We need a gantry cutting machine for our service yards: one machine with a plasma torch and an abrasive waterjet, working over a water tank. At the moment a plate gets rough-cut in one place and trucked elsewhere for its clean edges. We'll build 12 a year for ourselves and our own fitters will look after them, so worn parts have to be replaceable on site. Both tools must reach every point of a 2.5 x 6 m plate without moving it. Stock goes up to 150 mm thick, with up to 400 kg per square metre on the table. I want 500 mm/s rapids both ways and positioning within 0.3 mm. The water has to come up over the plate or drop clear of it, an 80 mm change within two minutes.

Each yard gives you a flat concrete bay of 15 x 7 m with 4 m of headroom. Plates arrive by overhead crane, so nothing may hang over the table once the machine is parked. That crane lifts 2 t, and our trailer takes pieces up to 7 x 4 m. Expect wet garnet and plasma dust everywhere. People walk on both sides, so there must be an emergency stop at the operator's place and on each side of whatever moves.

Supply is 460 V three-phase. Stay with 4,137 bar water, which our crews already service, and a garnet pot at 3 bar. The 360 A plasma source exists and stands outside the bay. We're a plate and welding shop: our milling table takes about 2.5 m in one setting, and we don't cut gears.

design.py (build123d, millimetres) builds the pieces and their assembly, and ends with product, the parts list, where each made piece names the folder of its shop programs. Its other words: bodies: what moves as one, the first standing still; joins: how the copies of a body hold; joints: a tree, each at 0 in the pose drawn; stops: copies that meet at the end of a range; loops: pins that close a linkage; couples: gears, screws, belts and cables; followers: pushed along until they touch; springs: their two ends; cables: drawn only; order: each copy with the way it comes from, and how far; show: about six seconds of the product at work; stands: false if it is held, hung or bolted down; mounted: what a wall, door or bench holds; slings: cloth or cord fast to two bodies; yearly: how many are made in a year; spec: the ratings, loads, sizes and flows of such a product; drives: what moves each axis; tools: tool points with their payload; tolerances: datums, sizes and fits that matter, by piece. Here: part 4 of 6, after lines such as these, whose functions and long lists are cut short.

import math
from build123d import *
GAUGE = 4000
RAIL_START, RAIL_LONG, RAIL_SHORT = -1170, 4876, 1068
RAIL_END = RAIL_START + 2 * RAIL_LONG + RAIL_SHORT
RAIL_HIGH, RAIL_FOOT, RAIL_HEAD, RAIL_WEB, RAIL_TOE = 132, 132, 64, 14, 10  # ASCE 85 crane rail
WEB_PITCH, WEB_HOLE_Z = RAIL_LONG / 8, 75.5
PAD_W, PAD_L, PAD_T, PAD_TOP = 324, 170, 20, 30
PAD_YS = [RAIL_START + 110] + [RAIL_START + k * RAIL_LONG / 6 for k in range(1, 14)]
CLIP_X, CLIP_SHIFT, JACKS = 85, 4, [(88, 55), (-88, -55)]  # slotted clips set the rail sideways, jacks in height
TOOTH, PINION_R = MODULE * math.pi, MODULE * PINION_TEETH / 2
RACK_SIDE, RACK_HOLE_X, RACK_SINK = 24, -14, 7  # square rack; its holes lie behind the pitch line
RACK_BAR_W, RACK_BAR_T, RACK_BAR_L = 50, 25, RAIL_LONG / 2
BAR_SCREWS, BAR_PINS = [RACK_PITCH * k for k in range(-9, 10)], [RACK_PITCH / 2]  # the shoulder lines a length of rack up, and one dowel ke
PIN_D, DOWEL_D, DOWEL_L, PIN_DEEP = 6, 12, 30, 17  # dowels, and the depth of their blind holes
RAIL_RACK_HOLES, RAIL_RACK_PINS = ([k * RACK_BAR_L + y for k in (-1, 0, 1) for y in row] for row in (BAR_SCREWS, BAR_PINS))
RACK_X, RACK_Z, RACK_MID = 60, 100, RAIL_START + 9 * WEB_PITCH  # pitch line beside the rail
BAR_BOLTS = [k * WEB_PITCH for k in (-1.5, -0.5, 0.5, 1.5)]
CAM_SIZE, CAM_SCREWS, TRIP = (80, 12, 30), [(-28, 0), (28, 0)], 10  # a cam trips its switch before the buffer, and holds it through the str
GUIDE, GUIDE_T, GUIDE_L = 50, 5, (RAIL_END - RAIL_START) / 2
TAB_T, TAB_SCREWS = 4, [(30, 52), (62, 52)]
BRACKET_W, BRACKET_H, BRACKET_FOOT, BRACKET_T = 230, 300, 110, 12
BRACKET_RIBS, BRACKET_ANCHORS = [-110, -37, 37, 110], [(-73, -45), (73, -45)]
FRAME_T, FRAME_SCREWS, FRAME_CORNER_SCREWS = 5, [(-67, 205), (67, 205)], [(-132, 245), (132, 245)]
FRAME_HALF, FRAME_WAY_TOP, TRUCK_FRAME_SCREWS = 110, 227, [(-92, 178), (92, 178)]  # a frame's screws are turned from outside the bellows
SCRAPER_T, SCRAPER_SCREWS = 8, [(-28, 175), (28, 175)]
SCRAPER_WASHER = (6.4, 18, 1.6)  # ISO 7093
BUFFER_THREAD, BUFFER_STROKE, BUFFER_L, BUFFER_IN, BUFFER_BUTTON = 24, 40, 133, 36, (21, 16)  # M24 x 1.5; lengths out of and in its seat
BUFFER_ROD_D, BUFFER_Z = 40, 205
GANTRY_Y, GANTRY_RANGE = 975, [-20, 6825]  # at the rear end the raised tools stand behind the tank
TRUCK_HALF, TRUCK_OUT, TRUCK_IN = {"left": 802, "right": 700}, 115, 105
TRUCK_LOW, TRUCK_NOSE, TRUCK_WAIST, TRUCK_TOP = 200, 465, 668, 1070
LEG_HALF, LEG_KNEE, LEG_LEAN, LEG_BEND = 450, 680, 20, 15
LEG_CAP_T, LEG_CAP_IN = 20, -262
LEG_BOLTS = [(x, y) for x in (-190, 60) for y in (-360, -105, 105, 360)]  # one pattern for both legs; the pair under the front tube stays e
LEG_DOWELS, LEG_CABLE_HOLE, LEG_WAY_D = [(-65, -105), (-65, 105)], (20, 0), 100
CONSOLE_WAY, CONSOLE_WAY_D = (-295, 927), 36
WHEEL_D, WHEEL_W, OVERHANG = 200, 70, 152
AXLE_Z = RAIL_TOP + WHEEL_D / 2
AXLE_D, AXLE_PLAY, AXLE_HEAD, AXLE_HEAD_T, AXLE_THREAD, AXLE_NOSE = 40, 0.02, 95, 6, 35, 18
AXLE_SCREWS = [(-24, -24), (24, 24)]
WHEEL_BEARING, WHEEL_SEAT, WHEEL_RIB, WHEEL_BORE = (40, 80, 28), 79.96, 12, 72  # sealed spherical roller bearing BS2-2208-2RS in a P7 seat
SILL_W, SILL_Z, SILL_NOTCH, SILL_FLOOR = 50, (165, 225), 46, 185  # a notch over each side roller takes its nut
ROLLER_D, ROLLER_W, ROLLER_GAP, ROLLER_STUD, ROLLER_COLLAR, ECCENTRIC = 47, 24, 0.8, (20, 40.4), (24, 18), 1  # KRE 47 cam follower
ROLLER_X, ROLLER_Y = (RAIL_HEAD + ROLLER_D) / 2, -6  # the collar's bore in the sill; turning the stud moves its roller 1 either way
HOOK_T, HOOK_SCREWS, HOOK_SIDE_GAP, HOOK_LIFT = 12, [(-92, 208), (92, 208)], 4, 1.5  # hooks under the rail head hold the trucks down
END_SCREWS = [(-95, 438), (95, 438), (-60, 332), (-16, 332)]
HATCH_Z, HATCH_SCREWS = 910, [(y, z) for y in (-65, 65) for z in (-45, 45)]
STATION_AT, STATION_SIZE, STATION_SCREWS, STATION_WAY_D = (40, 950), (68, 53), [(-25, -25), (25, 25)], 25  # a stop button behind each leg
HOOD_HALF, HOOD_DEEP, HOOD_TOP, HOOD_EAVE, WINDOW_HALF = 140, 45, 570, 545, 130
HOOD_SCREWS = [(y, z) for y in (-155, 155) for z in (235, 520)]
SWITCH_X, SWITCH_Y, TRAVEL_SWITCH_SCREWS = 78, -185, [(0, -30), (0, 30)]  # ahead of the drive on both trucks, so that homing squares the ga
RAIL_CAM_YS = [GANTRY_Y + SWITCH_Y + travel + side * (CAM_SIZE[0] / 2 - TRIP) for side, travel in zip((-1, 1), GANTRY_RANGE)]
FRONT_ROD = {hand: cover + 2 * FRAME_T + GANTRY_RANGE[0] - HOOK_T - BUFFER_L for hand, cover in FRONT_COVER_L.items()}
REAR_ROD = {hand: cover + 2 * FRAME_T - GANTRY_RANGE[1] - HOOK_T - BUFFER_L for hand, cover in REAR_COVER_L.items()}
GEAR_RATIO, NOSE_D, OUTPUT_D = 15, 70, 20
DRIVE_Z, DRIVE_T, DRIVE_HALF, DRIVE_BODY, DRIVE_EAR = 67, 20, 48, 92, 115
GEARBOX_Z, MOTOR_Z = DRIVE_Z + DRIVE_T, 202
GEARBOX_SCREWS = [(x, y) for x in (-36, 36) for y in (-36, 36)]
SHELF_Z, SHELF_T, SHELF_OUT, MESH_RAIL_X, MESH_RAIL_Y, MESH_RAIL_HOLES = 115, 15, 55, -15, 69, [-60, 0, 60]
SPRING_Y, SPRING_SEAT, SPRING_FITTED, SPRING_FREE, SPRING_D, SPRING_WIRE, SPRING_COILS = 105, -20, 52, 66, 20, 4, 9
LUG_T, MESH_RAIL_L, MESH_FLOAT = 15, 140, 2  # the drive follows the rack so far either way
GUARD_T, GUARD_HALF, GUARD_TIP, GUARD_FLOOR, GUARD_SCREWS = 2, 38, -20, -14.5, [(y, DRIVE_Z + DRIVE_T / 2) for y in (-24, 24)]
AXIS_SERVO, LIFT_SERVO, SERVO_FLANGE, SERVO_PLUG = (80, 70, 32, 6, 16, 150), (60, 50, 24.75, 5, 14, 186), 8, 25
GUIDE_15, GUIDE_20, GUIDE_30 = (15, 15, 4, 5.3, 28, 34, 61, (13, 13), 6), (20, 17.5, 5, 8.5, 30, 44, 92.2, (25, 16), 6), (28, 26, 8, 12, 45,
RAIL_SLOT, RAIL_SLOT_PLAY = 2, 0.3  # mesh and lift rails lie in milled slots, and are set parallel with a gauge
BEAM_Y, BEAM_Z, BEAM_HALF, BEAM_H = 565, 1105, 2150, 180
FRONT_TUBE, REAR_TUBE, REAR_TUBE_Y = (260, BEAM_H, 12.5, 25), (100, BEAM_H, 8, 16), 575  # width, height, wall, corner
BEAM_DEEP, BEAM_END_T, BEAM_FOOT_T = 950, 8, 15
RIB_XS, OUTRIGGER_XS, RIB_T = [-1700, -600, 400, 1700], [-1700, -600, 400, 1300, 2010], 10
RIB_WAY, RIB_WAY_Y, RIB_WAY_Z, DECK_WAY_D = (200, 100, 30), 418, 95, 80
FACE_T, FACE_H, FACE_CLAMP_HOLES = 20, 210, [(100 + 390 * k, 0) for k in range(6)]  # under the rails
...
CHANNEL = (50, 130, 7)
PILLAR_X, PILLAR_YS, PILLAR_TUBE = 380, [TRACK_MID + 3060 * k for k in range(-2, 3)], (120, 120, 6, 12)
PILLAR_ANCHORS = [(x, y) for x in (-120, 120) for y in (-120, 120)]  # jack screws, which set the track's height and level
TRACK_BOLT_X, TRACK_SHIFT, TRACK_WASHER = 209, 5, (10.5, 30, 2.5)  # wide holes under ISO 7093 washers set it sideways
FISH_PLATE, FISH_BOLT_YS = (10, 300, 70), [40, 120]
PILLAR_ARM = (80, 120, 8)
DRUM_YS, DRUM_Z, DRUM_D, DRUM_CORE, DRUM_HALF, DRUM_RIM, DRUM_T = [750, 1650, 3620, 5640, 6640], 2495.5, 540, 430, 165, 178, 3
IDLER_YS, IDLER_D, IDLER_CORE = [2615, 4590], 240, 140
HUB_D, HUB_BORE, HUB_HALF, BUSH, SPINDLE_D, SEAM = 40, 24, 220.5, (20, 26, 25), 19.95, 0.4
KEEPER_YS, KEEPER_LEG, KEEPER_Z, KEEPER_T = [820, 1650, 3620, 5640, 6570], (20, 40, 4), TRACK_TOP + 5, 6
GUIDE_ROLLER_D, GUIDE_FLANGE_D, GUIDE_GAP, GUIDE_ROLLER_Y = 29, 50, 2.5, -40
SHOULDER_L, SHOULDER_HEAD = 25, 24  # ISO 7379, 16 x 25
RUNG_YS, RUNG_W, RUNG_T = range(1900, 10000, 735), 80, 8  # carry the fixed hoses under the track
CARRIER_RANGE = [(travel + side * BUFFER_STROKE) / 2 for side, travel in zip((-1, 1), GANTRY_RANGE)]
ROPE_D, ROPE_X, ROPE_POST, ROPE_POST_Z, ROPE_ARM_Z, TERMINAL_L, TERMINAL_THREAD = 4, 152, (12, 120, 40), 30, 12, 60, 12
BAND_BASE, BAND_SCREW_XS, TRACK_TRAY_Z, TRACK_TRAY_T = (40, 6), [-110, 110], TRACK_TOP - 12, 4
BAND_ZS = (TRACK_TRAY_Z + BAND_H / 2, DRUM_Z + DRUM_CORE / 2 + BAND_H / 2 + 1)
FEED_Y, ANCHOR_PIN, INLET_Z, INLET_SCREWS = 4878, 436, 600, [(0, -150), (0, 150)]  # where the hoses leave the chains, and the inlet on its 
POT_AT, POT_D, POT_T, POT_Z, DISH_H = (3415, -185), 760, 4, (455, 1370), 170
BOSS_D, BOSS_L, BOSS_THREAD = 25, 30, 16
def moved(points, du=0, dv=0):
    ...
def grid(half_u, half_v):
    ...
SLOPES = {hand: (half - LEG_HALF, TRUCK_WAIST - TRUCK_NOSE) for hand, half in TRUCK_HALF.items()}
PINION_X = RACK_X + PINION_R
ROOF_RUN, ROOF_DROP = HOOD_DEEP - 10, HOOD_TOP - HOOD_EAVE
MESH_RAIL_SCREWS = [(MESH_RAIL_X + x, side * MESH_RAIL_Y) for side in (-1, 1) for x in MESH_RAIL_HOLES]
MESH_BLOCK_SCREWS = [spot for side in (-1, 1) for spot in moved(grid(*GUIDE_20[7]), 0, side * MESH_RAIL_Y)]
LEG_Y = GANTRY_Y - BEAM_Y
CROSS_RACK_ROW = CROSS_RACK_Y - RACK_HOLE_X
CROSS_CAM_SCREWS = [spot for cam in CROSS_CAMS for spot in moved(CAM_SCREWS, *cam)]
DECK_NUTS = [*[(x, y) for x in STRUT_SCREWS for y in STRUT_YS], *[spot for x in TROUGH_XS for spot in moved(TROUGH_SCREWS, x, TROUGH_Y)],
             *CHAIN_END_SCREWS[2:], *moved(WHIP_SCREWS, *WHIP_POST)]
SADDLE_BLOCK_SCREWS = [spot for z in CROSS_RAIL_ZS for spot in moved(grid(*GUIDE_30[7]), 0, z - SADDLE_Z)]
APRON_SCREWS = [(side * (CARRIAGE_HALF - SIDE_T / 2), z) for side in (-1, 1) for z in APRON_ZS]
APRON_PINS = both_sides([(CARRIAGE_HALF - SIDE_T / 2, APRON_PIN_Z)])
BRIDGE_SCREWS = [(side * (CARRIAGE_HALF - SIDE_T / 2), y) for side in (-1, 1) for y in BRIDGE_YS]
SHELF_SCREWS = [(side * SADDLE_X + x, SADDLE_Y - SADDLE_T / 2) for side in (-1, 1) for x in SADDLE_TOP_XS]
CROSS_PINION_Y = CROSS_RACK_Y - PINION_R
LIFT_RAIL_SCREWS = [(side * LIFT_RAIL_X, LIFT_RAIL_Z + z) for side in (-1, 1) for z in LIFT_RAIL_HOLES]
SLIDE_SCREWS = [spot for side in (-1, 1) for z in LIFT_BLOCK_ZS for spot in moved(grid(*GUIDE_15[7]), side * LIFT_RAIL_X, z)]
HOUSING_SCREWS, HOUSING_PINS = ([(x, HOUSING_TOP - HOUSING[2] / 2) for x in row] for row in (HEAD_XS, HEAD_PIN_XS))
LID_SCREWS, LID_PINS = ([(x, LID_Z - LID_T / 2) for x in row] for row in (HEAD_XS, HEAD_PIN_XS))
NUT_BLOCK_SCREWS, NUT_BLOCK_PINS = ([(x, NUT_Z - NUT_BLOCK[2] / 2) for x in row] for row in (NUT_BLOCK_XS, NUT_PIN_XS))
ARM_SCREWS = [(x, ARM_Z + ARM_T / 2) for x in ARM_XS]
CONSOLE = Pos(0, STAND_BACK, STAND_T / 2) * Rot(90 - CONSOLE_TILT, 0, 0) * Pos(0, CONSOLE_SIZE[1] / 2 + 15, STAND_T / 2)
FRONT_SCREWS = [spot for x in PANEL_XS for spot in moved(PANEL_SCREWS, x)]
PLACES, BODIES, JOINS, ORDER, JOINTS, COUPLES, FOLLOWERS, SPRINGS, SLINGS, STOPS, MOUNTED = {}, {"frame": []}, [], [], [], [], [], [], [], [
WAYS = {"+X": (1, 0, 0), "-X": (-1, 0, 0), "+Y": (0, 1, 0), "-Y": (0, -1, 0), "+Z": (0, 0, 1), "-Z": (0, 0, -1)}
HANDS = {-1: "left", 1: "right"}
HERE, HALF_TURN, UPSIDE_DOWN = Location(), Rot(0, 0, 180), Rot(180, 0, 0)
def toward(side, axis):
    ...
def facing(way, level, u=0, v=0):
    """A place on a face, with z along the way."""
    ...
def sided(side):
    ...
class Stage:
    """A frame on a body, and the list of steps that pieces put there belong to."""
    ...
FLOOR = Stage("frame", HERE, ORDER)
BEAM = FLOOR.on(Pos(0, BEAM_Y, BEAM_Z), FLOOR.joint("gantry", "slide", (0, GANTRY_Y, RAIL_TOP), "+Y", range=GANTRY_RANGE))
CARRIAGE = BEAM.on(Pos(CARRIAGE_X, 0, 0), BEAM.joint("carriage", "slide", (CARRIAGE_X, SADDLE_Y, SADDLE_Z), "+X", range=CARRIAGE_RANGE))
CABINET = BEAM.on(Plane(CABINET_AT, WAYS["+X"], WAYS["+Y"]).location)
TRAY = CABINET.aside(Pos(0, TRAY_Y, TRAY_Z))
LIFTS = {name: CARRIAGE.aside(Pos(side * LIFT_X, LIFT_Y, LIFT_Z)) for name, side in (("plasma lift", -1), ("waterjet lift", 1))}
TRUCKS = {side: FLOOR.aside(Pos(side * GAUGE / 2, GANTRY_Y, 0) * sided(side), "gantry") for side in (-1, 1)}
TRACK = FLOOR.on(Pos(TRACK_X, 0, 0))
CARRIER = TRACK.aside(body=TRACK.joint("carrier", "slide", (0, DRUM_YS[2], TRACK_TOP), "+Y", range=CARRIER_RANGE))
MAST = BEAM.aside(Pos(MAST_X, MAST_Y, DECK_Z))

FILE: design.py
GAUGE_Y = (GAUGE_Z - MAST_FOOT_T) * math.tan(math.radians(MAST_LEAN)) - MAST_TUBE[1] / 2 / math.cos(math.radians(MAST_LEAN))

GAUGE_PORT = MAST.on(Pos(GAUGE_SEAT + GAUGE_BLOCK[0] / 2, GAUGE_Y - GAUGE_REACH, GAUGE_Z))
POT = FLOOR.aside(Pos(*POT_AT, 0))
CONSOLE_ARM = FLOOR.on(Pos(*PIVOT) * Rot(0, 0, ARM_SWING), "gantry")
STAND = CONSOLE_ARM.on(Pos(SWIVEL_X, 0, ARM_TUBE[1] + SWIVEL_BASE[2] + SWIVEL_H) * Rot(0, 0, -ARM_SWING))
SKIRT_END = BEAM_HALF + BEAM_END_T - FRAME_T
LEFT_SKIRT_L, RIGHT_SKIRT_L = (SKIRT_END - side * CARRIAGE_X - CARRIAGE_HALF - FRAME_T for side in (-1, 1))


def fit_rail(side):
    hand = HANDS[side]
    line, turn, out, inward = FLOOR.on(Pos(side * GAUGE / 2, 0, 0)), sided(side), toward(side, "X"), toward(-side, "X")
    pads = line.put("Rail pad", [Pos(0, y, PAD_TOP) for y in PAD_YS])
    MOUNTED.extend(line.screws("Levelling anchor", "+Z", 0, [spot for y in PAD_YS for spot in moved(JACKS, 0, y)]))
    for k, name in enumerate(["Crane rail", "Crane rail", "Short crane rail"]):
        line.put(name, Pos(0, RAIL_START + k * RAIL_LONG, PAD_TOP), travel=200)
    line.put("Rail clip", [Pos(s * CLIP_X, y, PAD_TOP) * sided(s) for y in PAD_YS for s in (-1, 1)], travel=40)
    line.screws("Hex bolt M12x40", "+Z", PAD_TOP + 20, [(s * CLIP_X, y) for y in PAD_YS for s in (-1, 1)])
    bars = {}
    for y in (RACK_MID + k * RACK_BAR_L for k in (-1, 0, 1)):
        bars[y] = line.put("Rack bar", Pos(side * RAIL_WEB / 2, y, WEB_HOLE_Z) * turn, out, 40)
        line.screws("Hex bolt M10x30", inward, -side * RAIL_WEB / 2, [(y + bolt, WEB_HOLE_Z) for bolt in BAR_BOLTS])
    line.put("Rail rack", Pos(side * RACK_X, RACK_MID, RACK_Z) * turn)
    row, edge = side * (RACK_X + RACK_HOLE_X), side * (RAIL_WEB / 2 + RACK_BAR_W)
    line.screws("Cap screw M6x30", "+Z", RACK_Z + RACK_SIDE / 2 - RACK_SINK, [(row, RACK_MID + y) for y in RAIL_RACK_HOLES])
    for y, bar in bars.items():
        line.pins("+Z", RACK_Z - RACK_SIDE / 2, [(row, y + side * pin) for pin in BAR_PINS], bar)
    line.put("Trip cam", [Plane((edge, y, WEB_HOLE_Z), WAYS["+Y"], WAYS[out]).location for y in RAIL_CAM_YS], out, 30)
    line.screws("Button screw M6x40", out, edge + side * CAM_SIZE[2], [spot for y in RAIL_CAM_YS for spot in moved(CAM_SCREWS, y, WEB_HOLE_Z)])
    for middle in (RAIL_START + GUIDE_L / 2, RAIL_END - GUIDE_L / 2):
        under = [copy for copy, y in zip(pads, PAD_YS) if abs(y - middle) < GUIDE_L / 2]
        line.put("Bellows guide", [Pos(s * PAD_W / 2, middle, PAD_TOP) * sided(-s) for s in (-1, 1)], weld=under)
    for place, rod, long in ((Pos(0, RAIL_START, 0), "front buffer rod", FRONT_ROD), (Pos(0, RAIL_END, 0) * HALF_TURN, "buffer rod", REAR_ROD)):
        end = line.aside(place)
        back = end.put("Bracket back")
        foot = end.put("Bracket foot", way="-Y", weld=back)
        end.put("Bracket rib", [Pos(x, -BRACKET_T, BRACKET_T) for x in BRACKET_RIBS], "-Y", 130, weld=back + foot)
        end.put("Rail bellows frame", way="+Y")
        end.screws("Button screw M6x20", "-Y", -BRACKET_T, FRAME_SCREWS)
        end.screws("Button screw M5x6", "-Y", 0, FRAME_CORNER_SCREWS)
        end.screws(f"{hand.title()} {rod}", "+Y", 0, [(0, BUFFER_Z)])
        end.screws("Cap screw M12x35", "-Y", -BRACKET_T, [(0, BUFFER_Z)])
        end.put("Buffer", facing("+Y", long[hand], 0, BUFFER_Z), "+Y")
        line.fit("end bracket " + back[0][-1], end, "+Z", 300)
        end = line.on(place)
        MOUNTED.extend(back + foot + end.screws("Floor anchor", "+Z", BRACKET_T, BRACKET_ANCHORS))
        for s in (-1, 1):
            end.put("Guide tab", Pos(s * (PAD_W + TAB_T) / 2, 0, TAB_SCREWS[0][1]) * Rot(0, 90 - 90 * s, 0), toward(s, "X"), 50)
            end.screws("Button screw M5x10", toward(s, "X"), s * (PAD_W / 2 + TAB_T), TAB_SCREWS)


def fit_chamber(tank, back):
    wide, long, high = CHAMBER
    chamber = tank.aside(Pos(CHAMBER_X, CHAMBER_Y, 0))
    floor = chamber.put("Chamber floor")
    front = chamber.put("Chamber front", Pos(0, -long / 2, 0), weld=floor)
    walls = front + chamber.put("Chamber back", Pos(0, long / 2, 0), weld=floor)
    bays = [BAY_W * (k - CHAMBER_BAYS // 2) for k in range(CHAMBER_BAYS)]
    webs = chamber.put("Chamber web", [Pos(x + BAY_W / 2, 0, 0) for x in bays[:-1]], travel=high + 10, weld=floor + walls)
    gables = [chamber.on(Rot(0, 0, -90 * s) * Pos(0, wide / 2 - CHAMBER_EAVE, 0)) for s in (-1, 1)]
    left, right = (gable.put("Chamber end", travel=high + 10, weld=floor + walls) for gable in gables)
    for k, x in enumerate(bays):
        chamber.put("Vent roof" if x == BAY_W else "Chamber roof", Pos(x, 0, high), weld=walls + (left + webs + right)[k : k + 2])
    vent = chamber.on(Pos(BAY_W, RISER_Y, 0))
    vent.put("Vent valve", Pos(0, 0, RISER_TOP), weld=vent.put("Air riser", weld=["Vent roof-1"]))
    mouth = chamber.on(Plane((AIR_PORT[0] - CHAMBER_X, -long / 2, AIR_PORT[1]), WAYS["+X"], WAYS["-Y"]).location)
    mouth.put("Port boss", travel=30, weld=front)
    tank.put("Water duct", [Plane((x, TANK_L, DUCT_Z), WAYS["+Z"], WAYS["+Y"]).location for x in DUCT_XS], "+Y", weld=back + front)
    tank.fit("air chamber", chamber, "+Y", 100)
    MOUNTED.extend(floor)
    Stage("frame", mouth.at, ORDER).put("Level valve", Pos(0, 0, BOSS_L - 10), travel=30)
    for gable in gables:
        manhole = Stage("frame", gable.at * Pos(0, 0, MANHOLE_AT[1]), ORDER)
        manhole.put("Manhole gasket", way="+Y", travel=50)
        manhole.put("Manhole cover", Pos(0, GASKET_T, 0), "+Y", 50)
        manhole.screws("Cap screw M8x16", "+Y", GASKET_T + CHAMBER_END_T, MANHOLE_SCREWS)


def fit_tank():
    tank = FLOOR.on(Pos(TANK_X, TANK_Y, 0))
    halves, bolts, places = [], {-1: [], 1: []}, {1: HERE, -1: Pos(0, TANK_L, 0) * HALF_TURN}
    for (way, place), end in zip(places.items(), ("Tank front", "Tank back")):
        half = tank.aside(place)
        floor = half.put("Tank floor", Pos(0, -TANK_LIP, 0))
        floor = floor + half.put("Tank floor", Pos(0, FLOOR_L - TANK_LIP, 0), weld=floor)
        sides = half.put("Tank side", [Pos(way * s * (TANK_W - TANK_T) / 2, 0, 0) for s in (-1, 1)], weld=floor)
        wall = half.put(end, sided(way), "-Y", weld=floor[:1] + sides)
        if way > 0:
            half.put("Panel sill", [Pos(x, TANK_T, PANEL_LOW + PANEL_EDGE) for x in PANEL_XS], "+Y", weld=wall)
            half.put("Panel stile", [Pos(x, TANK_T, 0) for x, z in FRONT_SCREWS if z == PANEL_SCREW_ZS[0]], "+Y", weld=wall)
        half.put("Bearer cleat", [Pos(x + (BEARER_T + CLEAT[0]) / 2, 0, 0) for x in BEARER_XS], "+Y", weld=wall)
        for y in PAIR_YS:
            rib = half.put("Floor rib", Pos(0, y, 0), travel=TANK_H, weld=[floor[y > FLOOR_L - TANK_LIP]])
            posts = half.put("Wall stiffener", [Pos(s * TANK_IN, y, 0) * sided(s) for s in (-way, way)], travel=TANK_H, weld=rib)
            JOINS.extend([*pair, "weld"] for pair in zip(posts, sides))
        half.put("Bond lug", [Pos(-way * TANK_IN, y, BOND[1]) * sided(way) for y in [CARRIER_YS[0] + CARRIER_PAIR / 2, *PAIR_YS]], weld=sides[:1])
        for y in CARRIER_YS:
            s = 1 if y - CARRIER_PAIR / 2 in PAIR_YS else -1
            bolts[s * way].append(place * facing(toward(s, "Y"), y + s * CARRIER_T / 2, -way * BOND[0], BOND[1]))
        halves.append(floor[1:] + sides)
        tank.fit(end.lower(), half, "+Z", TANK_H + 10)
        MOUNTED.extend(floor)
    JOINS.extend([*pair, "weld"] for pair in zip(*halves))
    tank.screws("Port boss", "+Y", TANK_L, [SENSOR_PORT], weld=wall)
    tank.screws("Drain valve", "+Y", TANK_L, [DRAIN], weld=wall)
    earth = tank.put("Earth pad", Pos(TANK_EARTH[0], TANK_L, TANK_EARTH[1]) * Rot(-90, 0, 0), "+Y", weld=wall)
    tank.screws("Terminal stud", "+Y", TANK_L + EARTH_PAD[2], TANK_STUDS, weld=earth)
    weir = tank.aside(Pos(WEIR_AT[0], TANK_L, WEIR_BOX_Z))
    box = weir.put("Overflow box", Pos(0, WEIR_BOX[2], 0) * Rot(90, 0, 0), weld=wall)
    weir.screws("Hose tail", "-Z", -WEIR_BOX[1] / 2, [(0, WEIR_OUTLET_Y)], weld=box)
    tank.fit("overflow", weir, "+Y", 100)
    fit_chamber(tank, wall)
    tank.put("Level sensor", Plane((SENSOR_PORT[0], TANK_L + BOSS_L - 10, SENSOR_PORT[1]), WAYS["-X"], WAYS["+Y"]).location, "+Y", 30)
    bearers = []
    for half in map(tank.on, places.values()):
        bearers.append(half.put("Tank bearer", [Pos(x, 0, 0) for x in BEARER_XS], travel=TANK_H))
        for x in BEARER_XS:
            half.screws("Hex bolt M10x20", "-X", x - BEARER_T / 2, CLEAT_BOLTS)
    tank.put("Tank panel", [Pos(x, 0, 0) for x in PANEL_XS], "-Y")
    tank.screws("Black button screw M6x16", "-Y", -PANEL_T, FRONT_SCREWS)
    carriers, rows, outer = {}, [], (3 * SLAT_ROW + SLAT_GAP + END_SLAT_L) / 2
    for half, ys in zip(bearers, (CARRIER_YS, [TANK_L - y for y in reversed(CARRIER_YS)])):
        carriers.update(zip(ys, tank.put("Slat carrier", [Pos(0, y, 0) for y in ys], travel=300, rests=half[::2])))
    for s, row in bolts.items():
        tank.put("Hex bolt M12x20", row, toward(s, "Y"), 24)
    for piece, long, y in [("End slat", END_SLAT_L, -outer), *[("Slat", SLAT_L, k * SLAT_ROW) for k in (-1, 0, 1)], ("End slat", END_SLAT_L, outer)]:
        under = [copy for at, copy in carriers.items() if abs(TANK_MODULE + y - at) < long / 2]
        rows.append(tank.put(piece, [Pos(x, TANK_MODULE + y, WORK_Z) for x in SLAT_XS], travel=200, rests=[under[0], under[-1]]))
    for (x, y), pair in zip(STOCK_AT, (rows[:2], rows[-2:])):
        tank.put("Work plate", Pos(x, y, WORK_Z), travel=200, rests=[row[k] for row in pair for k in (8, 31)])


def fit_rack_drive(stage, name, offset, rack):
    """Under a shelf, on a stage whose origin is the pinion's; offset is the way along y from a gap of the rack."""
    seats = [Pos(0, s * MESH_RAIL_Y, SHELF_Z + RAIL_SLOT) * UPSIDE_DOWN for s in (-1, 1)]
    stage.put("Mesh rail", [Pos(MESH_RAIL_X, 0, 0) * seat for seat in seats], "-Z", 60)
    stage.screws("Cap screw M5x20", "-Z", SHELF_Z + RAIL_SLOT - GUIDE_20[1] + GUIDE_20[3], MESH_RAIL_SCREWS)
    slide = stage.joint(name + " mesh", "slide", (0, 0, DRIVE_Z), "+X", range=[-MESH_FLOAT, MESH_FLOAT])
    stage.on(body=slide).put("Guide block 20", seats, "+X", 110)
    drive = stage.aside(body=slide)
    pinion, rotor = (drive.joint(f"{name} {part}", "hinge", (0, 0, 0), "+Z") for part in ("pinion", "rotor"))
    phase = Rot(0, 0, math.degrees(math.remainder(offset, TOOTH) / PINION_R))
    drive.put("Drive plate", Pos(0, 0, DRIVE_Z))
    _, output, hub = drive.unit("+Z", 120, ("Gearbox", HERE), ("Gearbox output", phase, pinion), ("Gearbox input", HERE, rotor))
    drive.screws("Cap screw M6x30", "-Z", DRIVE_Z, GEARBOX_SCREWS)
    motor = drive.unit("+Z", 50, ("Axis servo", Pos(0, 0, MOTOR_Z)), ("Axis servo rotor", Pos(0, 0, MOTOR_Z), rotor))
    JOINS.append([motor[1], hub, "clamp"])
    drive.screws("Cap screw M6x20", "+Z", MOTOR_Z + SERVO_FLANGE, grid(AXIS_SERVO[2], AXIS_SERVO[2]))
    shaft = drive.on(phase, pinion)
    gear = shaft.put("Pinion", way="-Z", travel=50)  # keyed, and drawn against the shoulder by the end screw
    shaft.screws("Pinion washer", "-Z", -11)
    shaft.screws("Button screw M6x16", "-Z", -13)
    stage.fit(name + " drive", drive, "-Z", 400)
    stage.on(body=slide).screws("Cap screw M5x25", "-Z", DRIVE_Z, MESH_BLOCK_SCREWS)
    lug, z = SPRING_SEAT + SPRING_FITTED, DRIVE_Z + DRIVE_T / 2
    for y in (-SPRING_Y, SPRING_Y):
        seat = facing("+X", SPRING_SEAT, y, z)
        spring, sleeve = stage.unit("-Z", 40, ("Mesh spring", seat), ("Mesh sleeve", seat, slide))
        SPRINGS.append({"copy": spring, "from": [slide, stage.spot(SPRING_SEAT, y, z)], "to": [stage.body, stage.spot(lug, y, z)]})
    setters = stage.on(body=slide).screws("Cap screw M8x80", "+X", lug + LUG_T + MESH_FLOAT, [(-SPRING_Y, z), (SPRING_Y, z)])  # their heads only catch the drive when it is off its rack
    stage.on(body=slide).put("Pinion guard", way="+X")
    stage.on(body=slide).screws("Cap screw M5x12", "+X", DRIVE_HALF + GUARD_T, GUARD_SCREWS)
    STOPS.extend({"joint": slide, "at": at, "between": [copy, f"Spring lug-{len(PLACES['Spring lug'])}"]} for at, copy in ((-MESH_FLOAT, setters[1]), (MESH_FLOAT, sleeve)))
    FOLLOWERS.append({"joint": slide, "between": [gear[0], rack], "toward": -1})
    COUPLES.append({"follows": pinion, "drive": stage.body, "ratio": math.degrees(1 / PINION_R) * sum(stage.way("+Y")), "between": [gear[0], rack]})
    COUPLES.append({"follows": rotor, "drive": pinion, "ratio": GEAR_RATIO, "between": [hub, output], "unit": True})


def fit_spring_lugs(stage, shelf):
    stage.put("Spring lug", [Pos(SPRING_SEAT + SPRING_FITTED, y, 0) for y in (-SPRING_Y, SPRING_Y)], "-Z", 40, weld=shelf)


def fit_truck(side):
    truck, name = TRUCKS[side], HANDS[side]
    half, slope = TRUCK_HALF[name], math.degrees(math.atan2(*SLOPES[name][::-1]))
    drive = truck.on(Pos(PINION_X, 0, RACK_Z))
    inner = truck.put(f"{name.title()} inner plate", Pos(-TRUCK_OUT, 0, 0))
    webs = drive.put("Truck shelf", way="+X", weld=inner)
    fit_spring_lugs(drive, webs)
    for piece, s in (("Leg end plate", -side), ("Leg rear plate", side)):
        webs = webs + truck.put(piece, Pos(0, s * (LEG_HALF - 4), 0), "+X", 400, weld=inner)
    for piece, place in ((f"{name.title()} slope plate", Pos(0, LEG_HALF, TRUCK_WAIST) * Rot(-slope, 0, 0)), ("Truck sill", Pos(0, half - SILL_W / 2, 0)), ("Truck end plate", Pos(0, half, 0))):
        webs = webs + truck.put(piece, [place, HALF_TURN * place], "+X", 250, weld=inner)
    outer = truck.put(f"{name.title()} outer plate", Pos(TRUCK_OUT, 0, 0), "+X", weld=webs)
    truck.put("Leg cap", Pos(0, 0, TRUCK_TOP + LEG_CAP_T / 2), weld=outer + webs[1:3])
    if side > 0:
        Stage("gantry", Pos(*PIVOT), truck.steps).put("Arm lug", [Pos(0, 0, -ARM_LUG_T), Pos(0, 0, ARM_TUBE[1])], "+X", weld=outer)
        truck.screws("Truck grommet", "+X", TRUCK_IN, [CONSOLE_WAY])
    for s in (-1, 1):
        end = "front" if s * side < 0 else "rear"
        axle = truck.on(Pos(0, s * (half - OVERHANG), AXLE_Z) * Plane.YZ.location)
        wheel = axle.aside(body=axle.joint(f"{name} {end} wheel", "hinge", (0, 0, 0), "+Z"))
        tread = wheel.put("Wheel")
        wheel.on(body="gantry").put("Bearing spacer", Pos(0, 0, -WHEEL_RIB / 2))
        for t in (-1, 1):
            seat = facing(toward(t, "Z"), t * WHEEL_RIB / 2)
            rings = wheel.unit(toward(t, "Z"), 40, ("Wheel bearing outer", seat), ("Wheel bearing inner", seat, "gantry"))
            JOINS.append([rings[0], tread[0], "press"])
            wheel.on(body="gantry").put("Wheel spacer", seat * Pos(0, 0, WHEEL_BEARING[2]), toward(t, "Z"))
        truck.fit(wheel.body, wheel, "-Z", 250)
        axle.put("Axle", Pos(0, 0, TRUCK_OUT) * Rot(0, 0, 90) * UPSIDE_DOWN, travel=270)
        axle.screws("Button screw M8x16", "+Z", TRUCK_OUT + AXLE_HEAD_T, AXLE_SCREWS)
        axle.screws("Axle locknut", "-Z", -TRUCK_OUT)
        COUPLES.append({"follows": wheel.body, "drive": "gantry", "friction": True, "between": [tread[0], "Crane rail-1" if side < 0 else "Crane rail-3"]})
        nose = truck.on(sided(s))
        for t in (-1, 1) if side < 0 else ():  # the left truck is the master
            place = Pos(t * ROLLER_X, half - SILL_W / 2 + ROLLER_Y + ECCENTRIC, SILL_Z[0])
            roller = nose.joint(f"{end} {'outer' if t * s > 0 else 'inner'} side roller", "hinge", tuple(place.position), "+Z")
            nose.unit("-Z", 45, ("Side roller stud", place), ("Side roller", place * Pos(0, 0, -ROLLER_GAP - ROLLER_W), roller))
            nose.put("Side roller nut", place * Pos(0, 0, SILL_FLOOR - SILL_Z[0]))
            nose.by_way_of((0, 0, 25), (0, 100, 0))
        nose.put("Truck end cover", Pos(0, half, 0), "+Y")
        nose.screws("Button screw M6x10", "+Y", half + 3, END_SCREWS)
    fit_rack_drive(drive, name, side * (GANTRY_Y - RACK_MID), "Rail rack-1" if side < 0 else "Rail rack-2")
    truck.put("Travel switch", Pos(SWITCH_X, side * SWITCH_Y, RACK_Z + SHELF_Z), "-Z")
    truck.screws("Cap screw M5x16", "-Z", RACK_Z + SHELF_Z - 6, moved(TRAVEL_SWITCH_SCREWS, SWITCH_X, side * SWITCH_Y))
    station = truck.on(facing(toward(side, "Y"), side * LEG_HALF, *STATION_AT))
    station.unit("+Z", 40, ("Stop station", HERE), ("Stop station head", Pos(0, 0, STATION_SIZE[1])))
    station.put("Cap screw M4x12", [Pos(*spot, 4) for spot in STATION_SCREWS], travel=70)
    hood = truck.aside(Pos(TRUCK_OUT, 0, 0))
    hood.put("Hood roof", Pos(5, 0, HOOD_TOP) * Rot(0, math.degrees(math.atan2(ROOF_DROP, ROOF_RUN)), 0), weld=hood.put("Drive hood"))
    truck.fit(name + " hood", hood, "+X", 80)
    truck.screws("Button screw M6x10", "+X", TRUCK_OUT + 2, HOOD_SCREWS)
    truck.put("Leg hatch", Pos(TRUCK_OUT, 0, HATCH_Z), "+X")
    truck.screws("Button screw M6x10", "+X", TRUCK_OUT + 3, moved(HATCH_SCREWS, 0, HATCH_Z))
    FLOOR.fit(name + " truck", truck, "+Z", 1000)
    truck = Stage("gantry", truck.at, ORDER)
    for s in (-side, side):
        nose = truck.on(sided(s))
        truck.put("Rail hook", Pos(0, s * (half + HOOK_T / 2) - HOOK_T / 2, 0))
        truck.by_way_of((0, 8 * s, 0), (-25, 0, 0), (0, 0, 400))
        nose.screws("Hex bolt M10x30", "+Y", half + HOOK_T, HOOK_SCREWS)
        nose.put("Rail scraper", Pos(0, half + HOOK_T, 0), travel=100)
        nose.screws("Scraper washer", "+Y", half + HOOK_T + SCRAPER_T, SCRAPER_SCREWS)
        nose.screws("Cap screw M6x20", "+Y", half + HOOK_T + SCRAPER_T + SCRAPER_WASHER[2], SCRAPER_SCREWS)
        nose.put("Truck bellows frame", Pos(0, half, 0), "+Y")
        for x, z in TRUCK_FRAME_SCREWS:
            nose.screws("Cap screw M8x60", "-Y", half - SILL_W, [(x, z)])
            nose.by_way_of((0, -64, 0), (x / 2, 0, 0), (0, 0, 400))


def fit_beam():
    beam = BEAM.aside()
    front = beam.put("Front tube")
    ribs = beam.put("Beam rib", [Pos(x, 0, 0) for x in RIB_XS], "+Y", weld=front)
    rear = beam.put("Rear tube", Pos(0, REAR_TUBE_Y, 0), "+Y", weld=ribs)
    outriggers = beam.put("Outrigger", [Pos(x, 0, 0) for x in OUTRIGGER_XS], "+Y", weld=rear)
    beam.put("Cabinet arm", [Pos(CABINET_AT[0] + x, 0, 0) for x, y in CABINET_SCREWS if y > 0], "+Y", weld=rear)
    stop, bars = CROSS_LIMIT + CARRIAGE_HALF + BUFFER_L, {}
    for s in (-1, 1):
        face = beam.put("Face bar", Pos(0, 0, FACE_H / 2) * Rot(0, 90 - 90 * s, 0), "-Y", weld=front)
        bars[s] = beam.put("Cross rack bar", Pos(s * CROSS_RACK_L / 2, 0, CROSS_RACK_Z - RACK_SIDE / 2), "-Y", weld=face)
        plate_ = beam.put("Beam end plate", Pos(s * (BEAM_HALF + BEAM_END_T / 2), 0, 0), toward(s, "X"), weld=front + rear)
        beam.put("Beam foot", Pos(s * GAUGE / 2, LEG_Y, -BEAM_FOOT_T / 2) * sided(s) * UPSIDE_DOWN, "-Z", weld=front + rear)
        beam.put("Cross stop", Pos(TANK_X + s * (stop + CROSS_STOP_T / 2), 0, CROSS_BUFFER[1]), "-Y", weld=face)
    beam.put("Mast pad", Pos(MAST_X, MAST_Y, BEAM_H), weld=plate_ + outriggers[-1:])
    earth = beam.put("Earth pad", Pos(BEAM_STUD[0], REAR_TUBE_Y, BEAM_STUD[1]) * Rot(90, 0, 0), weld=rear)
    beam.screws("Terminal stud", "-Y", REAR_TUBE_Y - EARTH_PAD[2], [BEAM_STUD], weld=earth)
    beam.put("Cable entry", [Pos(x, RIB_WAY_Y, RIB_WAY_Z) for x in RIB_XS[2:]], "+X", 30)
    beam.put("Cross rack", Pos(0, CROSS_RACK_Y, CROSS_RACK_Z) * Rot(0, 0, -90), "-Y")
    beam.put("Trip cam", [Pos(*cam, BEAM_H) for cam in CROSS_CAMS])
    beam.screws("Button screw M6x40", "+Z", BEAM_H + CAM_SIZE[2], CROSS_CAM_SCREWS)
    beam.screws("Cap screw M6x30", "+Z", CROSS_RACK_Z + RACK_SIDE / 2 - RACK_SINK, [(x, CROSS_RACK_ROW) for x in CROSS_RACK_HOLES])
    for s, bar in bars.items():
        beam.pins("+Z", CROSS_RACK_Z - RACK_SIDE / 2, [(s * CROSS_RACK_L / 2 + x, CROSS_RACK_ROW) for x in CROSS_BAR_PINS], bar)
    for z in CROSS_RAIL_ZS:
        seat = Pos(0, -FACE_T, z) * Rot(90, 0, 0)
        beam.put("Cross rail", seat, "-Y")
        beam.screws("Cap screw M8x30", "-Y", -FACE_T - GUIDE_30[1] + GUIDE_30[3], [(x, z) for x in CROSS_RAIL_HOLES])
        for s in (-1, 1):
            beam.on(body="carriage").put("Guide block 30", Pos(CARRIAGE_X + s * SADDLE_X, 0, 0) * seat)
            beam.by_way_of((s * (CROSS_RAIL_L / 2 + 100 - SADDLE_X) - CARRIAGE_X, 0, 0), (0, -150, 0))
    for s in (-1, 1):
        beam.screws("Buffer", toward(-s, "X"), TANK_X + s * stop, [CROSS_BUFFER])
        beam.by_way_of((-s * (BUFFER_IN + 10), 0, 0), (0, -150, 0))
    BEAM.fit("beam", beam, "+Z", 300)
    feet = lambda spots: [(s * (GAUGE / 2 + x), LEG_Y + y) for s in (-1, 1) for x, y in spots]
    for dowel, cap in zip(BEAM.screws("Dowel", "+Z", -DOWEL_L, feet(LEG_DOWELS)), (1, 1, 2, 2)):
        JOINS.append([dowel, f"Leg cap-{cap}", "press"])
    for behind, travel in ((False, 250), (True, 40)):
        BEAM.put("Hex bolt M16x35", [Pos(x, y, 0) for x, y in feet(LEG_BOLTS) if y > FRONT_TUBE[0] and (y > REAR_TUBE_Y) == behind], travel=travel)
    BEAM.put("Leg grommet", [Pos(x, y, -BEAM_FOOT_T - LEG_CAP_T) for x, y in feet([LEG_CABLE_HOLE])], travel=250)


def fit_carriage():
    car = CARRIAGE
    for s in (-1, 1):
        car.put("Saddle", Pos(s * SADDLE_X, SADDLE_Y, SADDLE_Z) * Rot(0, 90 - 90 * s, 0), "-Y")
        car.screws("Cap screw M8x50", "-Y", SADDLE_Y - SADDLE_T, moved(SADDLE_BLOCK_SCREWS, s * SADDLE_X, SADDLE_Z))
    drive = car.aside(Pos(0, CROSS_PINION_Y, CROSS_RACK_Z) * Rot(0, 0, -90))
    shelf = drive.put("Carriage shelf")
    fit_spring_lugs(drive, shelf)
    drive.screws("Terminal stud", "+Z", SHELF_Z + SHELF_T, [SHELF_STUD], weld=shelf)
    fit_rack_drive(drive, "cross", CARRIAGE_X, "Cross rack-1")
    car.fit("carriage shelf", drive, "-Y", 200)
    car.screws("Cap screw M6x25", "+Z", CROSS_RACK_Z + SHELF_Z + SHELF_T, SHELF_SCREWS)
    for s in (-1, 1):
        out = toward(s, "X")
        side = car.put("Carriage side", Pos(s * (CARRIAGE_HALF - SIDE_T / 2), 0, 0), out)
        car.screws("Cap screw M8x30", out, s * CARRIAGE_HALF, SADDLE_SCREWS)
        car.pins(out, s * (CARRIAGE_HALF - SIDE_T), SADDLE_PINS, side)
        car.put("Carriage bellows frame", Pos(s * (CARRIAGE_HALF + FRAME_T / 2), 0, 0), out)
        car.screws("Cap screw M5x16", out, s * (CARRIAGE_HALF + FRAME_T), CARRIAGE_FRAME_SCREWS)
    car.put("Cross switch", Pos(-CARRIAGE_HALF, *CROSS_SWITCH), "-X")
    car.screws("Cap screw M4x40", "-X", -CARRIAGE_HALF - 30, moved(CROSS_SWITCH_SCREWS, *CROSS_SWITCH))
    apron = car.aside(Pos(0, APRON_Y, 0))
    apron.put("Carriage apron")
    apron.put("Sensor hub", Pos(0, 0, HUB_Z), "+Y")
    apron.screws("Cap screw M4x25", "+Y", 18, moved(HUB_SCREWS, 0, HUB_Z))
    car.fit("apron", apron, "-Y", 100)
    car.pins("-Y", APRON_Y, APRON_PINS, ["Carriage apron-1"])
    car.screws("Cap screw M6x35", "-Y", APRON_Y - APRON_T, APRON_SCREWS)

def fit_lift(name):
    lift, plasma = LIFTS[name], name == "plasma lift"
    slide = lift.on(body=lift.joint(name, "slide", (0, SLIDE_BACK, DOG_Z), "+Z", range=LIFT_RANGE))
    axis = lift.on(Pos(0, SCREW_Y, 0))
    shaft = axis.on(body=axis.joint(name + " screw", "hinge", (0, 0, SHOULDER_Z), "+Z"))
    column, side = lift.put("Lift column"), -1 if plasma else 1
    lift.screws("Button screw M4x10", toward(side, "X"), side * COLUMN_W / 2, COLUMN_EDGE_SCREWS)
    on_face = lambda x, z: Plane(origin=(x, RAIL_SLOT, z), x_dir=(0, 0, 1), z_dir=(0, -1, 0)).location
    lift.put("Lift rail", [on_face(s * LIFT_RAIL_X, LIFT_RAIL_Z) for s in (-1, 1)], "-Y")
    lift.screws("Cap screw M4x20", "-Y", RAIL_SLOT + GUIDE_15[3] - GUIDE_15[1], LIFT_RAIL_SCREWS)
    slide.put("Guide block 15", [on_face(s * LIFT_RAIL_X, z) for s in (-1, 1) for z in LIFT_BLOCK_ZS], travel=600)
    lift.screws("Stop post", "-Y", 0, [(0, z) for z in STOP_ZS])
    lift.screws("Cap screw M6x25", "-Y", -POST_SEAT, [(0, z) for z in STOP_ZS])
    lift.put("Lift sensor", [Pos(0, 0, z) for z in SENSOR_ZS], "-Y")
    lift.screws("Cap screw M4x12", "-Y", -2.5, [(0, z) for z in SENSOR_ZS])
    bench = slide.aside()
    bench.put("Lift slide")
    bench.screws("Stop post", "+Y", SLIDE_BACK, [(0, DOG_Z)])
    bench.screws("Cap screw M6x25", "+Y", SLIDE_BACK + POST_SEAT, [(0, DOG_Z)])
    holder = bench.put("Nut block", Pos(0, SCREW_Y, NUT_Z), "-Y")
    bench.screws("Cap screw M6x25", "+Y", SLIDE_BACK, NUT_BLOCK_SCREWS)
    bench.pins("+Y", SLIDE_FACE, NUT_BLOCK_PINS, holder)
    bench.put("Torch arm" if plasma else "Jet arm", Pos(0, TORCH_Y if plasma else JET_Y, ARM_Z), "-Y")
    bench.screws("Cap screw M8x30", "+Y", SLIDE_BACK, ARM_SCREWS)
    if not plasma:
        bench.put("Whip bar", Pos(WHIP_BAR_SCREWS[0][0], SLIDE_FACE, TEE[1]), "-Y")
        bench.screws("Cap screw M6x25", "+Y", SLIDE_BACK, WHIP_BAR_SCREWS)
    lift.fit(name + " slide", bench, "-Y", 100)
    slide.screws("Cap screw M4x20", "-Y", SLIDE_FACE, SLIDE_SCREWS)
    screw, nut = shaft.unit("+Z", 400, ("Ball screw", Pos(0, 0, SHOULDER_Z)), ("Ball nut", Pos(0, 0, NUT_Z), name))
    axis.on(body=name).screws("Cap screw M5x20", "+Z", NUT_Z + 10, NUT_SCREWS)
    COUPLES.append({"follows": shaft.body, "drive": name, "ratio": -360 / SCREW_LEAD, "between": [screw, nut], "unit": True})
    axis.put("Bearing housing", Pos(0, 0, HOUSING_TOP), travel=300)
    lift.screws("Cap screw M6x40", "+Y", COLUMN_T, HOUSING_SCREWS)
    lift.pins("+Y", 0, HOUSING_PINS, column)
    axis.unit("+Z", 80, ("Screw bearing outer", Pos(0, 0, SHOULDER_Z)), ("Screw bearing inner", Pos(0, 0, SHOULDER_Z), shaft.body))
    shaft.put("Screw locknut", Pos(0, 0, HOUSING_TOP))
    axis.put("Bearing cap", Pos(0, 0, HOUSING_TOP))
    axis.screws("Cap screw M5x12", "+Z", HOUSING_TOP + CAP_T, CAP_SCREWS)
    coupling = shaft.put("Coupling", Pos(0, 0, SHOULDER_Z + 35), clamp=[screw])
    axis.put("Motor plate", Pos(0, 0, LID_Z), travel=200)
    lift.screws("Cap screw M6x40", "+Y", COLUMN_T, LID_SCREWS)
    lift.pins("+Y", 0, LID_PINS, column)
    motor = axis.unit("+Z", 220, ("Lift servo", Pos(0, 0, LID_Z)), ("Lift servo rotor", Pos(0, 0, LID_Z), shaft.body))
    JOINS.append([coupling[0], motor[1], "clamp"])
    axis.screws("Cap screw M5x20", "+Z", LID_Z + SERVO_FLANGE, grid(LIFT_SERVO[2], LIFT_SERVO[2]))
    for stage, piece, size, spots in ((slide, "Lower cover", LOWER_COVER, LOWER_SCREWS), (lift, "Upper cover", UPPER_COVER, UPPER_SCREWS)):
        cover = stage.aside()
        sheets = cover.put(piece)
        sheets = sheets + cover.put(piece + " side", way="+X", weld=sheets)
        if stage is slide:
            cover.put("Cover floor", Pos(0, 0, size[2]), "-Z", weld=sheets)
        stage.fit(f"{name} {piece.lower()}", cover, "-Y", 250)
        for s in (-1, 1):
            stage.screws("Button screw M4x10", toward(s, "X"), s * size[0] / 2, spots)
    tool = slide.on(Pos(0, TORCH_Y if plasma else JET_Y, 0))
    if plasma:
        mount = tool.put("Breakaway mount", Pos(0, 0, ARM_Z + ARM_T))
        tool.screws("Cap screw M6x30", "-Z", ARM_Z, TORCH_SCREWS)
        torch = tool.unit("+Z", 400, ("Plasma torch", Pos(0, 0, TORCH_TIP)), ("Torch cap", Pos(0, 0, TORCH_TIP)))
        JOINS.append([mount[0], torch[0], "clamp"])
        perch = lift.aside()
        perch.put("Perch gusset", [Pos(s * 70, COLUMN_T + PERCH_T, STARTER_Z - PERCH_T) for s in (-1, 1)], "-Z", 200, weld=perch.put("Starter perch"))
        perch.put("Arc starter", Pos(0, STARTER_Y, STARTER_Z))
        perch.screws("Cap screw M6x16", "-Z", STARTER_Z - PERCH_T, moved(STARTER_SCREWS, 0, STARTER_Y))
        perch.put("Gas valves", Pos(0, VALVE_Y, STARTER_Z - PERCH_T), "-Z")
        perch.screws("Cap screw M4x40", "-Z", STARTER_Z - PERCH_T - 36, moved(VALVE_SCREWS, 0, VALVE_Y))
        lift.fit("arc starter", perch, "+Y", 100)
        lift.screws("Cap screw M6x20", "+Y", COLUMN_T + PERCH_T, PERCH_SCREWS)
    else:
        tool.put("Waterjet head", Pos(0, 0, JET_TIP), travel=250)
        tool.put("Water valve", Pos(0, 0, ARM_Z + ARM_T + 12))
        tool.screws("Cap screw M6x30", "-Z", ARM_Z, JET_SCREWS)
        probe = slide.on(Pos(*PROBE_AT, ARM_Z + ARM_T))
        stroke = probe.joint("height probe", "slide", (0, 0, 0), "+Z", range=[-PROBE_STROKE, 0])
        barrel, rod = probe.unit("+Z", PROBE_DROP + 20, ("Height probe", HERE), ("Probe rod", HERE, stroke))
        probe.on(body=stroke).put("Probe feeler", Pos(0, 0, -PROBE_DROP), "-Z", 30)
        STOPS.extend({"joint": stroke, "at": at, "between": [rod, barrel]} for at in (-PROBE_STROKE, 0))
    CARRIAGE.fit(name, lift, "-Y", 700)
    CARRIAGE.screws("Cap screw M8x40", "-Y", LIFT_Y, moved(COLUMN_SCREWS, side * LIFT_X, LIFT_Z))
    CARRIAGE.pins("-Y", APRON_Y - APRON_T, moved(COLUMN_PINS, side * LIFT_X, LIFT_Z), column)
    if not plasma:
        lift, slide = Stage("carriage", lift.at, ORDER), Stage(name, lift.at, ORDER)
        lift.unit("+Z", 100, ("Hopper valve", Pos(*HOPPER, LID_Z)), ("Hopper", Pos(*HOPPER, LID_Z + 60)))
        lift.screws("Cap screw M5x16", "+Z", LID_Z + 6, moved(HOPPER_SCREWS, *HOPPER))
        slide.put("Pressure tee", Pos(LOWER_COVER[0] / 2, *TEE), "+X")
        slide.screws("Cap screw M5x40", "+X", LOWER_COVER[0] / 2 + 28, moved(TEE_SCREWS, *TEE))


def chain_bends(name, travel):
    """The angles of a chain's hinges when the carriage has gone so far. The bend rolls on at half its speed,
    and stands a little higher between whole links, so that the upper run slopes down to the moving end."""
    _, lying, bending = CHAINS[name]
    whole, share = divmod(lying + travel / (2 * LINK_PITCH), 1)
    first, full = int(whole), math.pi / bending
    chord, upper = LINK_PITCH / math.sin(full / 2), (LINKS - first - bending) * LINK_PITCH
    run = chord * math.sin(full / 2) - upper + (2 * share - 2) * LINK_PITCH
    span, heading = math.hypot(run, CHAIN_RISE[name]), math.atan2(CHAIN_RISE[name], run)
    rising = heading - math.acos((chord**2 + span**2 - upper**2) / (2 * chord * span))
    back = heading + math.acos((upper**2 + span**2 - chord**2) / (2 * upper * span))
    lean = (bending - 1) * full / 2
    angles = [0] * first + [rising - lean] + [full] * (bending - 1) + [back - rising - lean] + [0] * LINKS
    return [round(math.degrees(angle), 4) for angle in angles[:LINKS]]


LINK_STAGES, LOOPS = {name: [] for name in CHAINS}, []


def fit_chain(name):
    y = CHAINS[name][0]
    link = BEAM.on(Pos(CHAIN_START - LINK_PITCH, y, CHAIN_Z))
    link.put("Chain fixed end")
    link.screws("Button screw M6x20" if y < FRONT_TUBE[0] else "Button screw M6x16", "+Z", 5 - LINK_H / 2, CHAIN_SCREWS)
    for k, bend in enumerate(chain_bends(name, 0)):
        body = link.joint(f"link of the energy chain for {name}s, {k + 1}", "hinge", (LINK_PITCH, 0, 0), "-Y", range=[-bend, LINK_SWING - bend], limp=True)
        link = link.on(Pos(LINK_PITCH, 0, 0) * Rot(0, -bend, 0), body)
        LINK_STAGES[name].append(link)
        link.in_place("Chain link", HERE, "opened")
    CARRIAGE.in_place("Chain moving end", Pos(TOW_X, y, CHAIN_Z + CHAIN_RISE[name]), "opened")
    LOOPS.append({"between": [link.body, "carriage"], "at": link.spot(LINK_PITCH, 0, 0), "axis": link.way("+Y")})


def fit_deck():
    beam = BEAM
    deck = beam.aside(Pos(0, 0, BEAM_H))
    deck.screws("Clinch nut M6", "-Z", 0, DECK_NUTS, press=deck.put("Deck"))
    beam.fit("deck", deck, "+Z", 600)
    beam.screws("Button screw M6x12", "+Z", DECK_Z, DECK_SCREWS)
    beam.put("Deck grommet", [Pos(*spot, BEAM_H) for spot in DECK_WAYS.values()], travel=30)
    beam.put("Deck strut", [Pos(0, y, DECK_Z) for y in STRUT_YS])
    beam.screws("Button screw M6x50", "+Z", DECK_Z + STRUT, [(x, y) for x in STRUT_SCREWS for y in STRUT_YS])
    beam.put("Chain trough", [Pos(x, TROUGH_Y, DECK_Z) for x in TROUGH_XS])
    beam.screws("Button screw M6x12", "+Z", DECK_Z + TROUGH_T, [spot for x in TROUGH_XS for spot in moved(TROUGH_SCREWS, x, TROUGH_Y)])
    post = beam.aside(Pos(*WHIP_POST, DECK_Z))
    post.put("Whip post", Pos(0, 0, 8), weld=post.put("Whip foot"))
    post.put("Whip elbow", Pos(0, 0, 158))
    beam.fit("whip post", post, "+Z", 100)
    beam.screws("Cap screw M6x16", "+Z", DECK_Z + 8, moved(WHIP_SCREWS, *WHIP_POST))
    for name, piece in (("box", "Unit base"), ("gas", "Unit base"), ("air", "Air receiver")):
        base = beam.on(Pos(BASE_XS[name], BASE_Y, BASE_Z))
        base.put(piece)
        base.screws("Button screw M6x16", "+Z", 0, BASE_SCREWS)
    gas = beam.on(Pos(BASE_XS["gas"], BASE_Y, BASE_Z))
    gas.unit("+Z", 100, ("Gas box", HERE), ("Gas regulators", HERE), ("Gas union", HERE))
    gas.screws("Button screw M6x10", "+Z", 3, UNIT_SCREWS)
    box = beam.on(Pos(BASE_XS["box"] + BOX_X, BASE_Y, BASE_Z))
    box.screws("Board standoff", "+Z", 0, BOARD_HOLES)
    box.screws("Box pillar", "+Z", 0, BOX_PILLARS)
    box.put("Interface board", Pos(0, 0, BOARD_LIFT), travel=150)
    box.screws("Cap screw M3x8", "+Z", BOARD_LIFT + BOARD_SIZE[2], BOARD_HOLES)
    hood = box.aside()
    hood.put("Interface box", Pos(0, 0, BOX_SIZE[2]) * UPSIDE_DOWN)
    for s, y in BOX_GLANDS:
        hood.screws("Cable gland", toward(s, "X"), s * BOX_SIZE[0] / 2, [(y, GLAND_Z)])
        hood.screws("Gland nut", toward(-s, "X"), s * (BOX_SIZE[0] / 2 - BOX_T), [(y, GLAND_Z)])
    box.fit("interface box", hood, "+Z", 170)
    box.screws("Button screw M4x10", "+Z", BOX_SIZE[2], BOX_PILLARS)
    for name in CHAINS:
        fit_chain(name)
    CARRIAGE.screws("Bridge post", "+Z", SIDE_TOP, BRIDGE_SCREWS)
    CARRIAGE.put("Chain bridge", Pos(0, 0, CARRIAGE_TOP), travel=130)
    for (y, _, _), z in zip(CHAINS.values(), (CARRIAGE_TOP, BRIDGE_LOW)):
        CARRIAGE.screws("Cap screw M5x16", "+Z", z + BRIDGE_T, moved(TOW_SCREWS, TOW_X, y))
    CARRIAGE.screws("Cap screw M6x16", "+Z", CARRIAGE_TOP + BRIDGE_T, BRIDGE_SCREWS)


def fit_cabinet():
    box, glands = CABINET.aside(), [(x, GLAND_Y) for x in GLAND_XS]
    box.put("Drive cabinet")
    box.screws("Cable gland", "-Z", 0, glands)
    box.screws("Gland nut", "+Z", CABINET_T, glands)
    CABINET.fit("drive cabinet", box, "+Z", 100)
    CABINET.screws("Button screw M8x16", "+Z", CABINET_T, CABINET_SCREWS)
    TRAY.screws("Terminal stud", "+Z", 0, [TRAY_STUD], weld=TRAY.put("Drive tray"))
    for name, xs in (("Servo amplifier", AMPLIFIER_XS), ("Control supply", [SUPPLY_X]), ("Safety relay", [RELAY_X]), ("Main contactor", [CONTACTOR_X])):
        TRAY.put(name, [Pos(x, 0, 0) for x in xs])
        TRAY.screws("Cap screw M4x8", "+Z", 3, [(x, s * MODULE_EAR) for x in xs for s in (-1, 1)])
    CABINET.fit("drive tray", TRAY, "+Z", 250)
    CABINET.screws("Button screw M6x10", "+Z", TRAY_Z, moved(TRAY_SCREWS, 0, TRAY_Y))
    CABINET.put("Cabinet door", Pos(0, 0, CABINET_SIZE[2]))


def fit_console():
    arm = CONSOLE_ARM.aside()
    section = arm.put("Console arm")
    arm.put("Arm sleeve", [HERE, Pos(SWIVEL_X, 0, 0)], travel=150, weld=section)
    arm.put("Arm end", Pos(ARM_SPAN[1], 0, 0), "+X", weld=section)
    CONSOLE_ARM.fit("console arm", arm, "+X", 150)
    CONSOLE_ARM.screws("Hex bolt M16x180", "-Z", -ARM_LUG_T)
    CONSOLE_ARM.screws("Nut M16", "+Z", ARM_TUBE[1] + ARM_LUG_T)
    CONSOLE_ARM.put("Swivel base", Pos(SWIVEL_X, 0, ARM_TUBE[1]))
    STAND.put("Console swivel", Pos(0, 0, -SWIVEL_H))
    CONSOLE_ARM.screws("Hex bolt M16x180", "-Z", 0, [(SWIVEL_X, 0)])
    STAND.put("Console stand")
    STAND.screws("Button screw M6x16", "+Z", STAND_T, SWIVEL_SCREWS)
    panel = STAND.on(CONSOLE)
    panel.put("Console housing")
    panel.screws("Cable gland", "-Z", 0, [STOP_BUTTON])
    panel.screws("Gland nut", "+Z", CONSOLE_T, [STOP_BUTTON])
    JOINS.append(panel.unit("+Z", 130, ("Panel computer", HERE), ("Touch screen", Pos(*SCREEN_AT, CONSOLE_SIZE[2] + 4))) + ["glue"])
    panel.screws("Button screw M6x16", "-Z", -STAND_T, CONSOLE_SCREWS)
    panel.unit("+Z", 60, *[(piece, Pos(*STOP_BUTTON, CONSOLE_SIZE[2] + 6)) for piece in ("Stop button", "Stop button head")])


def fit_track():
    track, middle = TRACK, TRACK_Z + CHANNEL[1] / 2
    for k, y in enumerate(PILLAR_YS, 1):
        post = track.aside(Pos(PILLAR_X, y, 0))
        pillar = post.put("Pillar", weld=post.put("Pillar foot", Pos(0, 0, PAD_TOP)))
        post.put("Pillar arm", Pos(-PILLAR_X, PILLAR_ARM[0] / 2, TRACK_Z - PILLAR_ARM[1] / 2) * Rot(0, 0, -90), "-X", weld=pillar)
        if y == PILLAR_YS[1]:
            earth = post.on(Pos(0, PILLAR_TUBE[1] / 2, PILLAR_STUD_Z) * Rot(-90, 0, 0))
            earth.screws("Terminal stud", "+Z", EARTH_PAD[2], [(-30, 0)], weld=earth.put("Earth pad", weld=pillar))
        track.fit(f"pillar {k}", post, "+Z", 100)
        MOUNTED.extend(track.screws("Levelling anchor", "+Z", 0, moved(PILLAR_ANCHORS, PILLAR_X, y)))
    for k, y in enumerate(TRACK_YS, 1):
        section, within = track.aside(), lambda ys: [at for at in ys if abs(at - y) < TRACK_L / 2]
        tray = section.put("Track tray", Pos(0, y, TRACK_TRAY_Z))
        channels = section.put("Track channel", [Pos(s * TRACK_HALF, y, middle) * sided(s) for s in (-1, 1)], travel=150, weld=tray)
        section.put("Track rung", [Pos(0, at, TRACK_Z) for at in within(RUNG_YS)], "-Z", weld=channels)
        for at in within(KEEPER_YS[end] + GUIDE_ROLLER_Y + CARRIER_RANGE[end] + s * (SHOULDER_HEAD / 2 + 5) for s, end in ((-1, 0), (1, -1))):
            section.put("Track stop", Pos(TRACK_HALF, at, TRACK_Z), "+X", weld=channels[1:])
        for at in within([FEED_Y]):
            section.put("Rope post", Pos(ROPE_X, at, TRACK_TRAY_Z), weld=tray)
        track.fit(f"track section {k}", section, "+Z", 150)
    bolts = [(s * TRACK_BOLT_X, y) for y in PILLAR_YS for s in (-1, 1)]
    under = TRACK_Z - PILLAR_ARM[2]
    track.screws("Track washer", "-Z", under, bolts)
    track.screws("Hex bolt M10x30", "-Z", under - TRACK_WASHER[2], bolts)
    track.screws("Nut M10", "+Z", TRACK_Z + CHANNEL[2], bolts)
    seams = [(a + b) / 2 for a, b in zip(TRACK_YS, TRACK_YS[1:])]
    for s in (-1, 1):
        track.put("Fish plate", [Pos(s * (TRACK_HALF - FISH_PLATE[0] / 2), y, middle) for y in seams], "-Z", 150)
        track.screws("Hex bolt M10x20", toward(s, "X"), s * (TRACK_HALF + CHANNEL[2]), [(y + t * bolt, middle) for y in seams for t in (-1, 1) for bolt in FISH_BOLT_YS])
    inlet = track.on(Pos(PILLAR_X, PILLAR_YS[1] + PILLAR_TUBE[1] / 2, INLET_Z))
    inlet.put("Supply inlet", way="+Y")
    inlet.screws("Button screw M6x10", "+Y", 3, INLET_SCREWS)


ROLLING = {}  # the carrier's wheels and drums, with the radius that each rolls on; negative where it turns backward about its axis


def fit_drum(name, y, z, large):
    ROLLING[name] = z - BAND_ZS[1] if y in (DRUM_YS[0], DRUM_YS[-1]) else -(DRUM_CORE if large else IDLER_CORE) / 2
    axis = CARRIER.on(Pos(0, y, z) * Plane.YZ.location)
    drum = axis.aside(body=axis.joint(name, "hinge", (0, 0, 0), "+Z"))
    hub = drum.put("Drum hub")
    if large:
        discs = [drum.put("Drum disc", Pos(0, 0, s * (DRUM_RIM - 12)), toward(s, "Z"), weld=hub)[0] for s in (-1, 1)]
        shell = drum.put("Drum shell", travel=450, weld=discs)
        for s in (-1, 1):
            drum.put("Drum flange", Pos(0, 0, s * (DRUM_HALF + DRUM_T / 2)), toward(s, "Z"), weld=shell)
    else:
        first = drum.put("Idler flange", Pos(0, 0, -DRUM_HALF - DRUM_T / 2), "-Z", weld=hub)
        drum.put("Idler flange", Pos(0, 0, DRUM_HALF + DRUM_T / 2), weld=hub + drum.put("Idler tube", travel=450, weld=first))
    for s in (-1, 1):
        drum.screws("Drum bush", toward(s, "Z"), s * HUB_HALF, press=hub)
    drum.on(body="carrier").put("Drum spindle", travel=480)
    axis.fit(name, drum, "+Z", 100)
